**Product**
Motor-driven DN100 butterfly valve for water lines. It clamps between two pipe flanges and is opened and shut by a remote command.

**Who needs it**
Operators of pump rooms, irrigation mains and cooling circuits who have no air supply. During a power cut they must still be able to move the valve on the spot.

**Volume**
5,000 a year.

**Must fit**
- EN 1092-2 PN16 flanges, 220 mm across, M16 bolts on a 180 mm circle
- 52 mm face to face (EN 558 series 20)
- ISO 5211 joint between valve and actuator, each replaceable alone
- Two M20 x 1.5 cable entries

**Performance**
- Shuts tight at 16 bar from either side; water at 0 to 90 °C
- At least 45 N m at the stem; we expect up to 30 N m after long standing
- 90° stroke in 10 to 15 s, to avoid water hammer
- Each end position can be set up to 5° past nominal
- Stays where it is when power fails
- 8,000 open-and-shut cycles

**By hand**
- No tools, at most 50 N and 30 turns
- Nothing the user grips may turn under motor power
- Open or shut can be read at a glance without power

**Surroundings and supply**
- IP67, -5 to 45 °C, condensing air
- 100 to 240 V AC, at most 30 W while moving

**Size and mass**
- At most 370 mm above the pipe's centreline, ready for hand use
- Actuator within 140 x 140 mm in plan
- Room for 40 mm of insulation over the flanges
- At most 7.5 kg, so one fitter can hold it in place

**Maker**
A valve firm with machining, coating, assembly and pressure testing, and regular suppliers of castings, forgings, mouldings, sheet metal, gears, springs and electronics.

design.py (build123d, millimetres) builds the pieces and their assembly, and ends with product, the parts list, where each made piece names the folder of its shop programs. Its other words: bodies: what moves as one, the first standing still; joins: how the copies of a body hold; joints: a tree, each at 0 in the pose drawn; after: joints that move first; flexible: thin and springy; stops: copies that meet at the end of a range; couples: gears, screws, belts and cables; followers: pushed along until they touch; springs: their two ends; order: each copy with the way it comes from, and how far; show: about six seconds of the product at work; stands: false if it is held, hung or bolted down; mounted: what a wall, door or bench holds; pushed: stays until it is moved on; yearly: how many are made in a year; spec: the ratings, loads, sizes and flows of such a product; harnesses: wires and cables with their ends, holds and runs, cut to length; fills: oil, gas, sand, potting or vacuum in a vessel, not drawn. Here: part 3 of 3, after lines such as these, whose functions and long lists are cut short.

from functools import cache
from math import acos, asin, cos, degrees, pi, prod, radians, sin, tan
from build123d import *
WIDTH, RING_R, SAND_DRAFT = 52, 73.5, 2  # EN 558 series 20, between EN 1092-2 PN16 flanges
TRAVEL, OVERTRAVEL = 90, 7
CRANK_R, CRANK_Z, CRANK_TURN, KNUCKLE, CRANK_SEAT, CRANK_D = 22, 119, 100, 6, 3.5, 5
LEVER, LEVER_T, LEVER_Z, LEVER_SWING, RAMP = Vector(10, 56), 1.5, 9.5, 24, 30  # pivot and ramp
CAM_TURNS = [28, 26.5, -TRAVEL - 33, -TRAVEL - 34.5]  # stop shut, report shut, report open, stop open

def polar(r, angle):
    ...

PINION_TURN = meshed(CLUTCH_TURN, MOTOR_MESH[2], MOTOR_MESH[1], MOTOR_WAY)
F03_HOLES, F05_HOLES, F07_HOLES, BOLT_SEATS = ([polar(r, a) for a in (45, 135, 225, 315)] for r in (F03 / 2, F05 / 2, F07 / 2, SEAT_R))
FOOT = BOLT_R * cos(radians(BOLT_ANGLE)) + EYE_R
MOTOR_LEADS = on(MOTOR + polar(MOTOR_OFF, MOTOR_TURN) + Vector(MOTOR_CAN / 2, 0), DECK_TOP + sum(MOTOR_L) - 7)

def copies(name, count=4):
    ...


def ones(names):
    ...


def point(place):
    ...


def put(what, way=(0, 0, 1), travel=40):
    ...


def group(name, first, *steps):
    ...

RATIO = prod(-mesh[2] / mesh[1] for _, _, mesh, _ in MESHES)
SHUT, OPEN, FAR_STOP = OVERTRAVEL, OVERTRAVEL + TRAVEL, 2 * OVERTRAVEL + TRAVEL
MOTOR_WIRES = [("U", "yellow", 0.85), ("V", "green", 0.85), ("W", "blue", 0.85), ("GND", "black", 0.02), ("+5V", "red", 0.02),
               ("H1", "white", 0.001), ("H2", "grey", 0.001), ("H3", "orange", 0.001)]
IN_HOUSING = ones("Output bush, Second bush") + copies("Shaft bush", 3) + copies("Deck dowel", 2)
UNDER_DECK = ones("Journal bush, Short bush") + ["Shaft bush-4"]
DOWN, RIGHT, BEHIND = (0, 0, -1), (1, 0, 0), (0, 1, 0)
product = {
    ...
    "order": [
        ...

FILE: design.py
        group("stem", "Upper stem-1", put("Stem seal-1"), put("Stem circlip-1")), put("@stem", travel=150),
        put("Thrust washer-1"), put("Gland circlip-1"), put("Rating plate-1", BEHIND), put(copies("Plate rivet", 2), BEHIND),
        group("motor deck", "Deck-1", put(UNDER_DECK, DOWN), put(copies("Deck bush", 2)), put(copies("Standoff"), (-1, 0, 0), 10),
              put(ones("Gear motor, Motor shaft")), put(copies("Motor screw", 3), DOWN), put("Motor pinion-1", DOWN),
              put("Pinion screw-1", polar(1, PINION_TURN), 10)),
        group("board", "Control board-1", *[put([f"Limit switch-{k}", f"Switch lever-{k}", f"Switch pins-{k}"], (-1, 0, 0)) for k in (1, 2, 3, 4)]),
        group("crank", "Crank pin-1", put("Crank sleeve-1"), put("Crank spring-1"), put("Grip-1"), put("Grip screw-1")),
        group("beacon", "Dome-1", put("Beacon mask-1", DOWN)),
        group("cover", "Cover-1", put("Hand seal-1"), put("Hand bush-1"), put("Hand spring-1", DOWN, 60), put("Hand shaft-1", DOWN, 70),
              put("Dome seal-1"), put("@beacon"), put(copies("Dome screw")), put("Handwheel-1"), put("Wheel screw-1"), put("@crank"),
              put("Crank pivot-1", polar(1, CRANK_TURN + 90)), put(copies("Cover washer")), put(copies("Cover screw")), put(copies("Retaining washer"), DOWN)),
        *[group(name.lower(), f"{name} pinion-1", put(f"{name} gear-1", DOWN)) for name in ("First", "Second")],
        group("drum", "Lock drum-1", put("Lock spring-1")),
        group("clutch", "Clutch shaft-1", put("Tolerance ring-1"), put("Clutch wheel-1"), put("Clutch clip-1", polar(1, CRANK_TURN + 90), 8)),
        group("actuator", "Housing-1", put(ones("Output seal, Shaft seal"), travel=60), put(IN_HOUSING, travel=60),
              *[put(what, travel=60) for what in ("Output shaft-1", "Lock shaft-1", "@first", "@second", "Sector-1", "Sector shim-1", "Lock dog-1",
                                                  "@drum", copies("Drum screw", 2), "Lock wheel-1", "@clutch")],
              put("@motor deck"), put(copies("Deck screw")), put("Cross pin-1", polar(1, CRANK_TURN)), put("Camshaft-1"),
              *[step for k, turn in enumerate(CAM_TURNS, 1)
                for step in (put(f"Cam-{k}", travel=70), put(f"Cam screw-{k}", polar(1, turn - OVERTRAVEL - 90), 6))],
              {"put": ["@board"], "path": [[2, 0, 0], [0, 0, 100]]}, put(copies("Board screw"), RIGHT),
              *[put(copy, RIGHT) for copy in ones("Earth washer, Earth lock washer, Earth screw")], put(ones("Clutch spring, Beacon drum")),
              put("Cover seal-1", travel=80), put("@cover", travel=80),
              put("Lid seal-1", RIGHT), put("Terminal lid-1", RIGHT), put(copies("Lid washer"), RIGHT), put(copies("Lid screw"), RIGHT),
              *[put(f"Entry {part}-{k}", (0, side, 0)) for k, side in ((1, -1), (2, 1)) for part in ("seal", "plug")],
              put("Declutch lever-1", DOWN), put(copies("Wave washer", 2), DOWN), put(copies("Lever screw", 2), DOWN)),
        put("@actuator"),  # the cover comes off once more to set the cams on the valve
        *[{"put": [f"Flange {part}-{k}"], "path": [[0, 0, -28], list(hole * 2)]} for k, hole in enumerate(F05_HOLES, 1) for part in ("washer", "bolt")],
    ],
    "harnesses": [
        {"name": "Motor leads", "after": "Board screw-1", "runs": [["board", 50, "motor"]],
         "ends": {"board": {"board": "Control board-1", "ref": "J3"},
                  "motor": {"on": "Gear motor-1", "by": "lead", "at": point(MOTOR_LEADS), "out": list(RIGHT), "row": list(BEHIND)}},
         "wires": [[net, f"board.{k}", f"motor.{k}", f"AWG26 {colour}", amps] for k, (net, colour, amps) in enumerate(MOTOR_WIRES, 1)]},
    ],
    "show": [
        {"move": {"motor": OPEN * RATIO}, "seconds": 2.5, "steady": True},
        {"move": {"motor": SHUT * RATIO}, "seconds": 2.3, "steady": True},
        {"move": {"lever": LEVER_SWING}, "seconds": 0.6},
        {"move": {"lever": 0, "crank": 90}, "seconds": 0.8},
    ],
    "fills": [{"in": "Housing-1", "of": "lithium grease", "litres": 0.02}],  # on the gears and in the spring lock
    "stands": False,
    "mounted": ["Body-1"],
    "spec": {
        "volts": 230, "watts": 25, "ip": 67,  # any supply from 100 to 240 V
        "mates": [["Body-1", "wafer valve 100", [0, -WIDTH / 2, FOOT], [0, -1, 0]], ["Body-1", "F05 valve top"],
                  ["Housing-1", "F05 actuator"], ["Housing-1", "M20x1.5"]],
        "work": [{"drive": "motor", "by": "motor", "out": "valve", "travel": TRAVEL, "newtons": 50000, "rated": 550}],
        "loads": [{"in": "Body-1", "bar": 16}, {"joint": "valve", "newton_metres": 50}, {"joint": "lever", "newtons": 50},
                  {"on": "Grip-1", "newtons": 100, "way": list(polar(1, CRANK_TURN - 90))}],
        "flows": [{"of": "water", "bar": 16, "in": [30, -20, FOOT], "out": [30, 20, FOOT], "bore": 35,  # on each side of the open disc, in a bore of 100
                   "open": {"motor": OPEN * RATIO}, "shut": {"motor": SHUT * RATIO}}],
    },
}
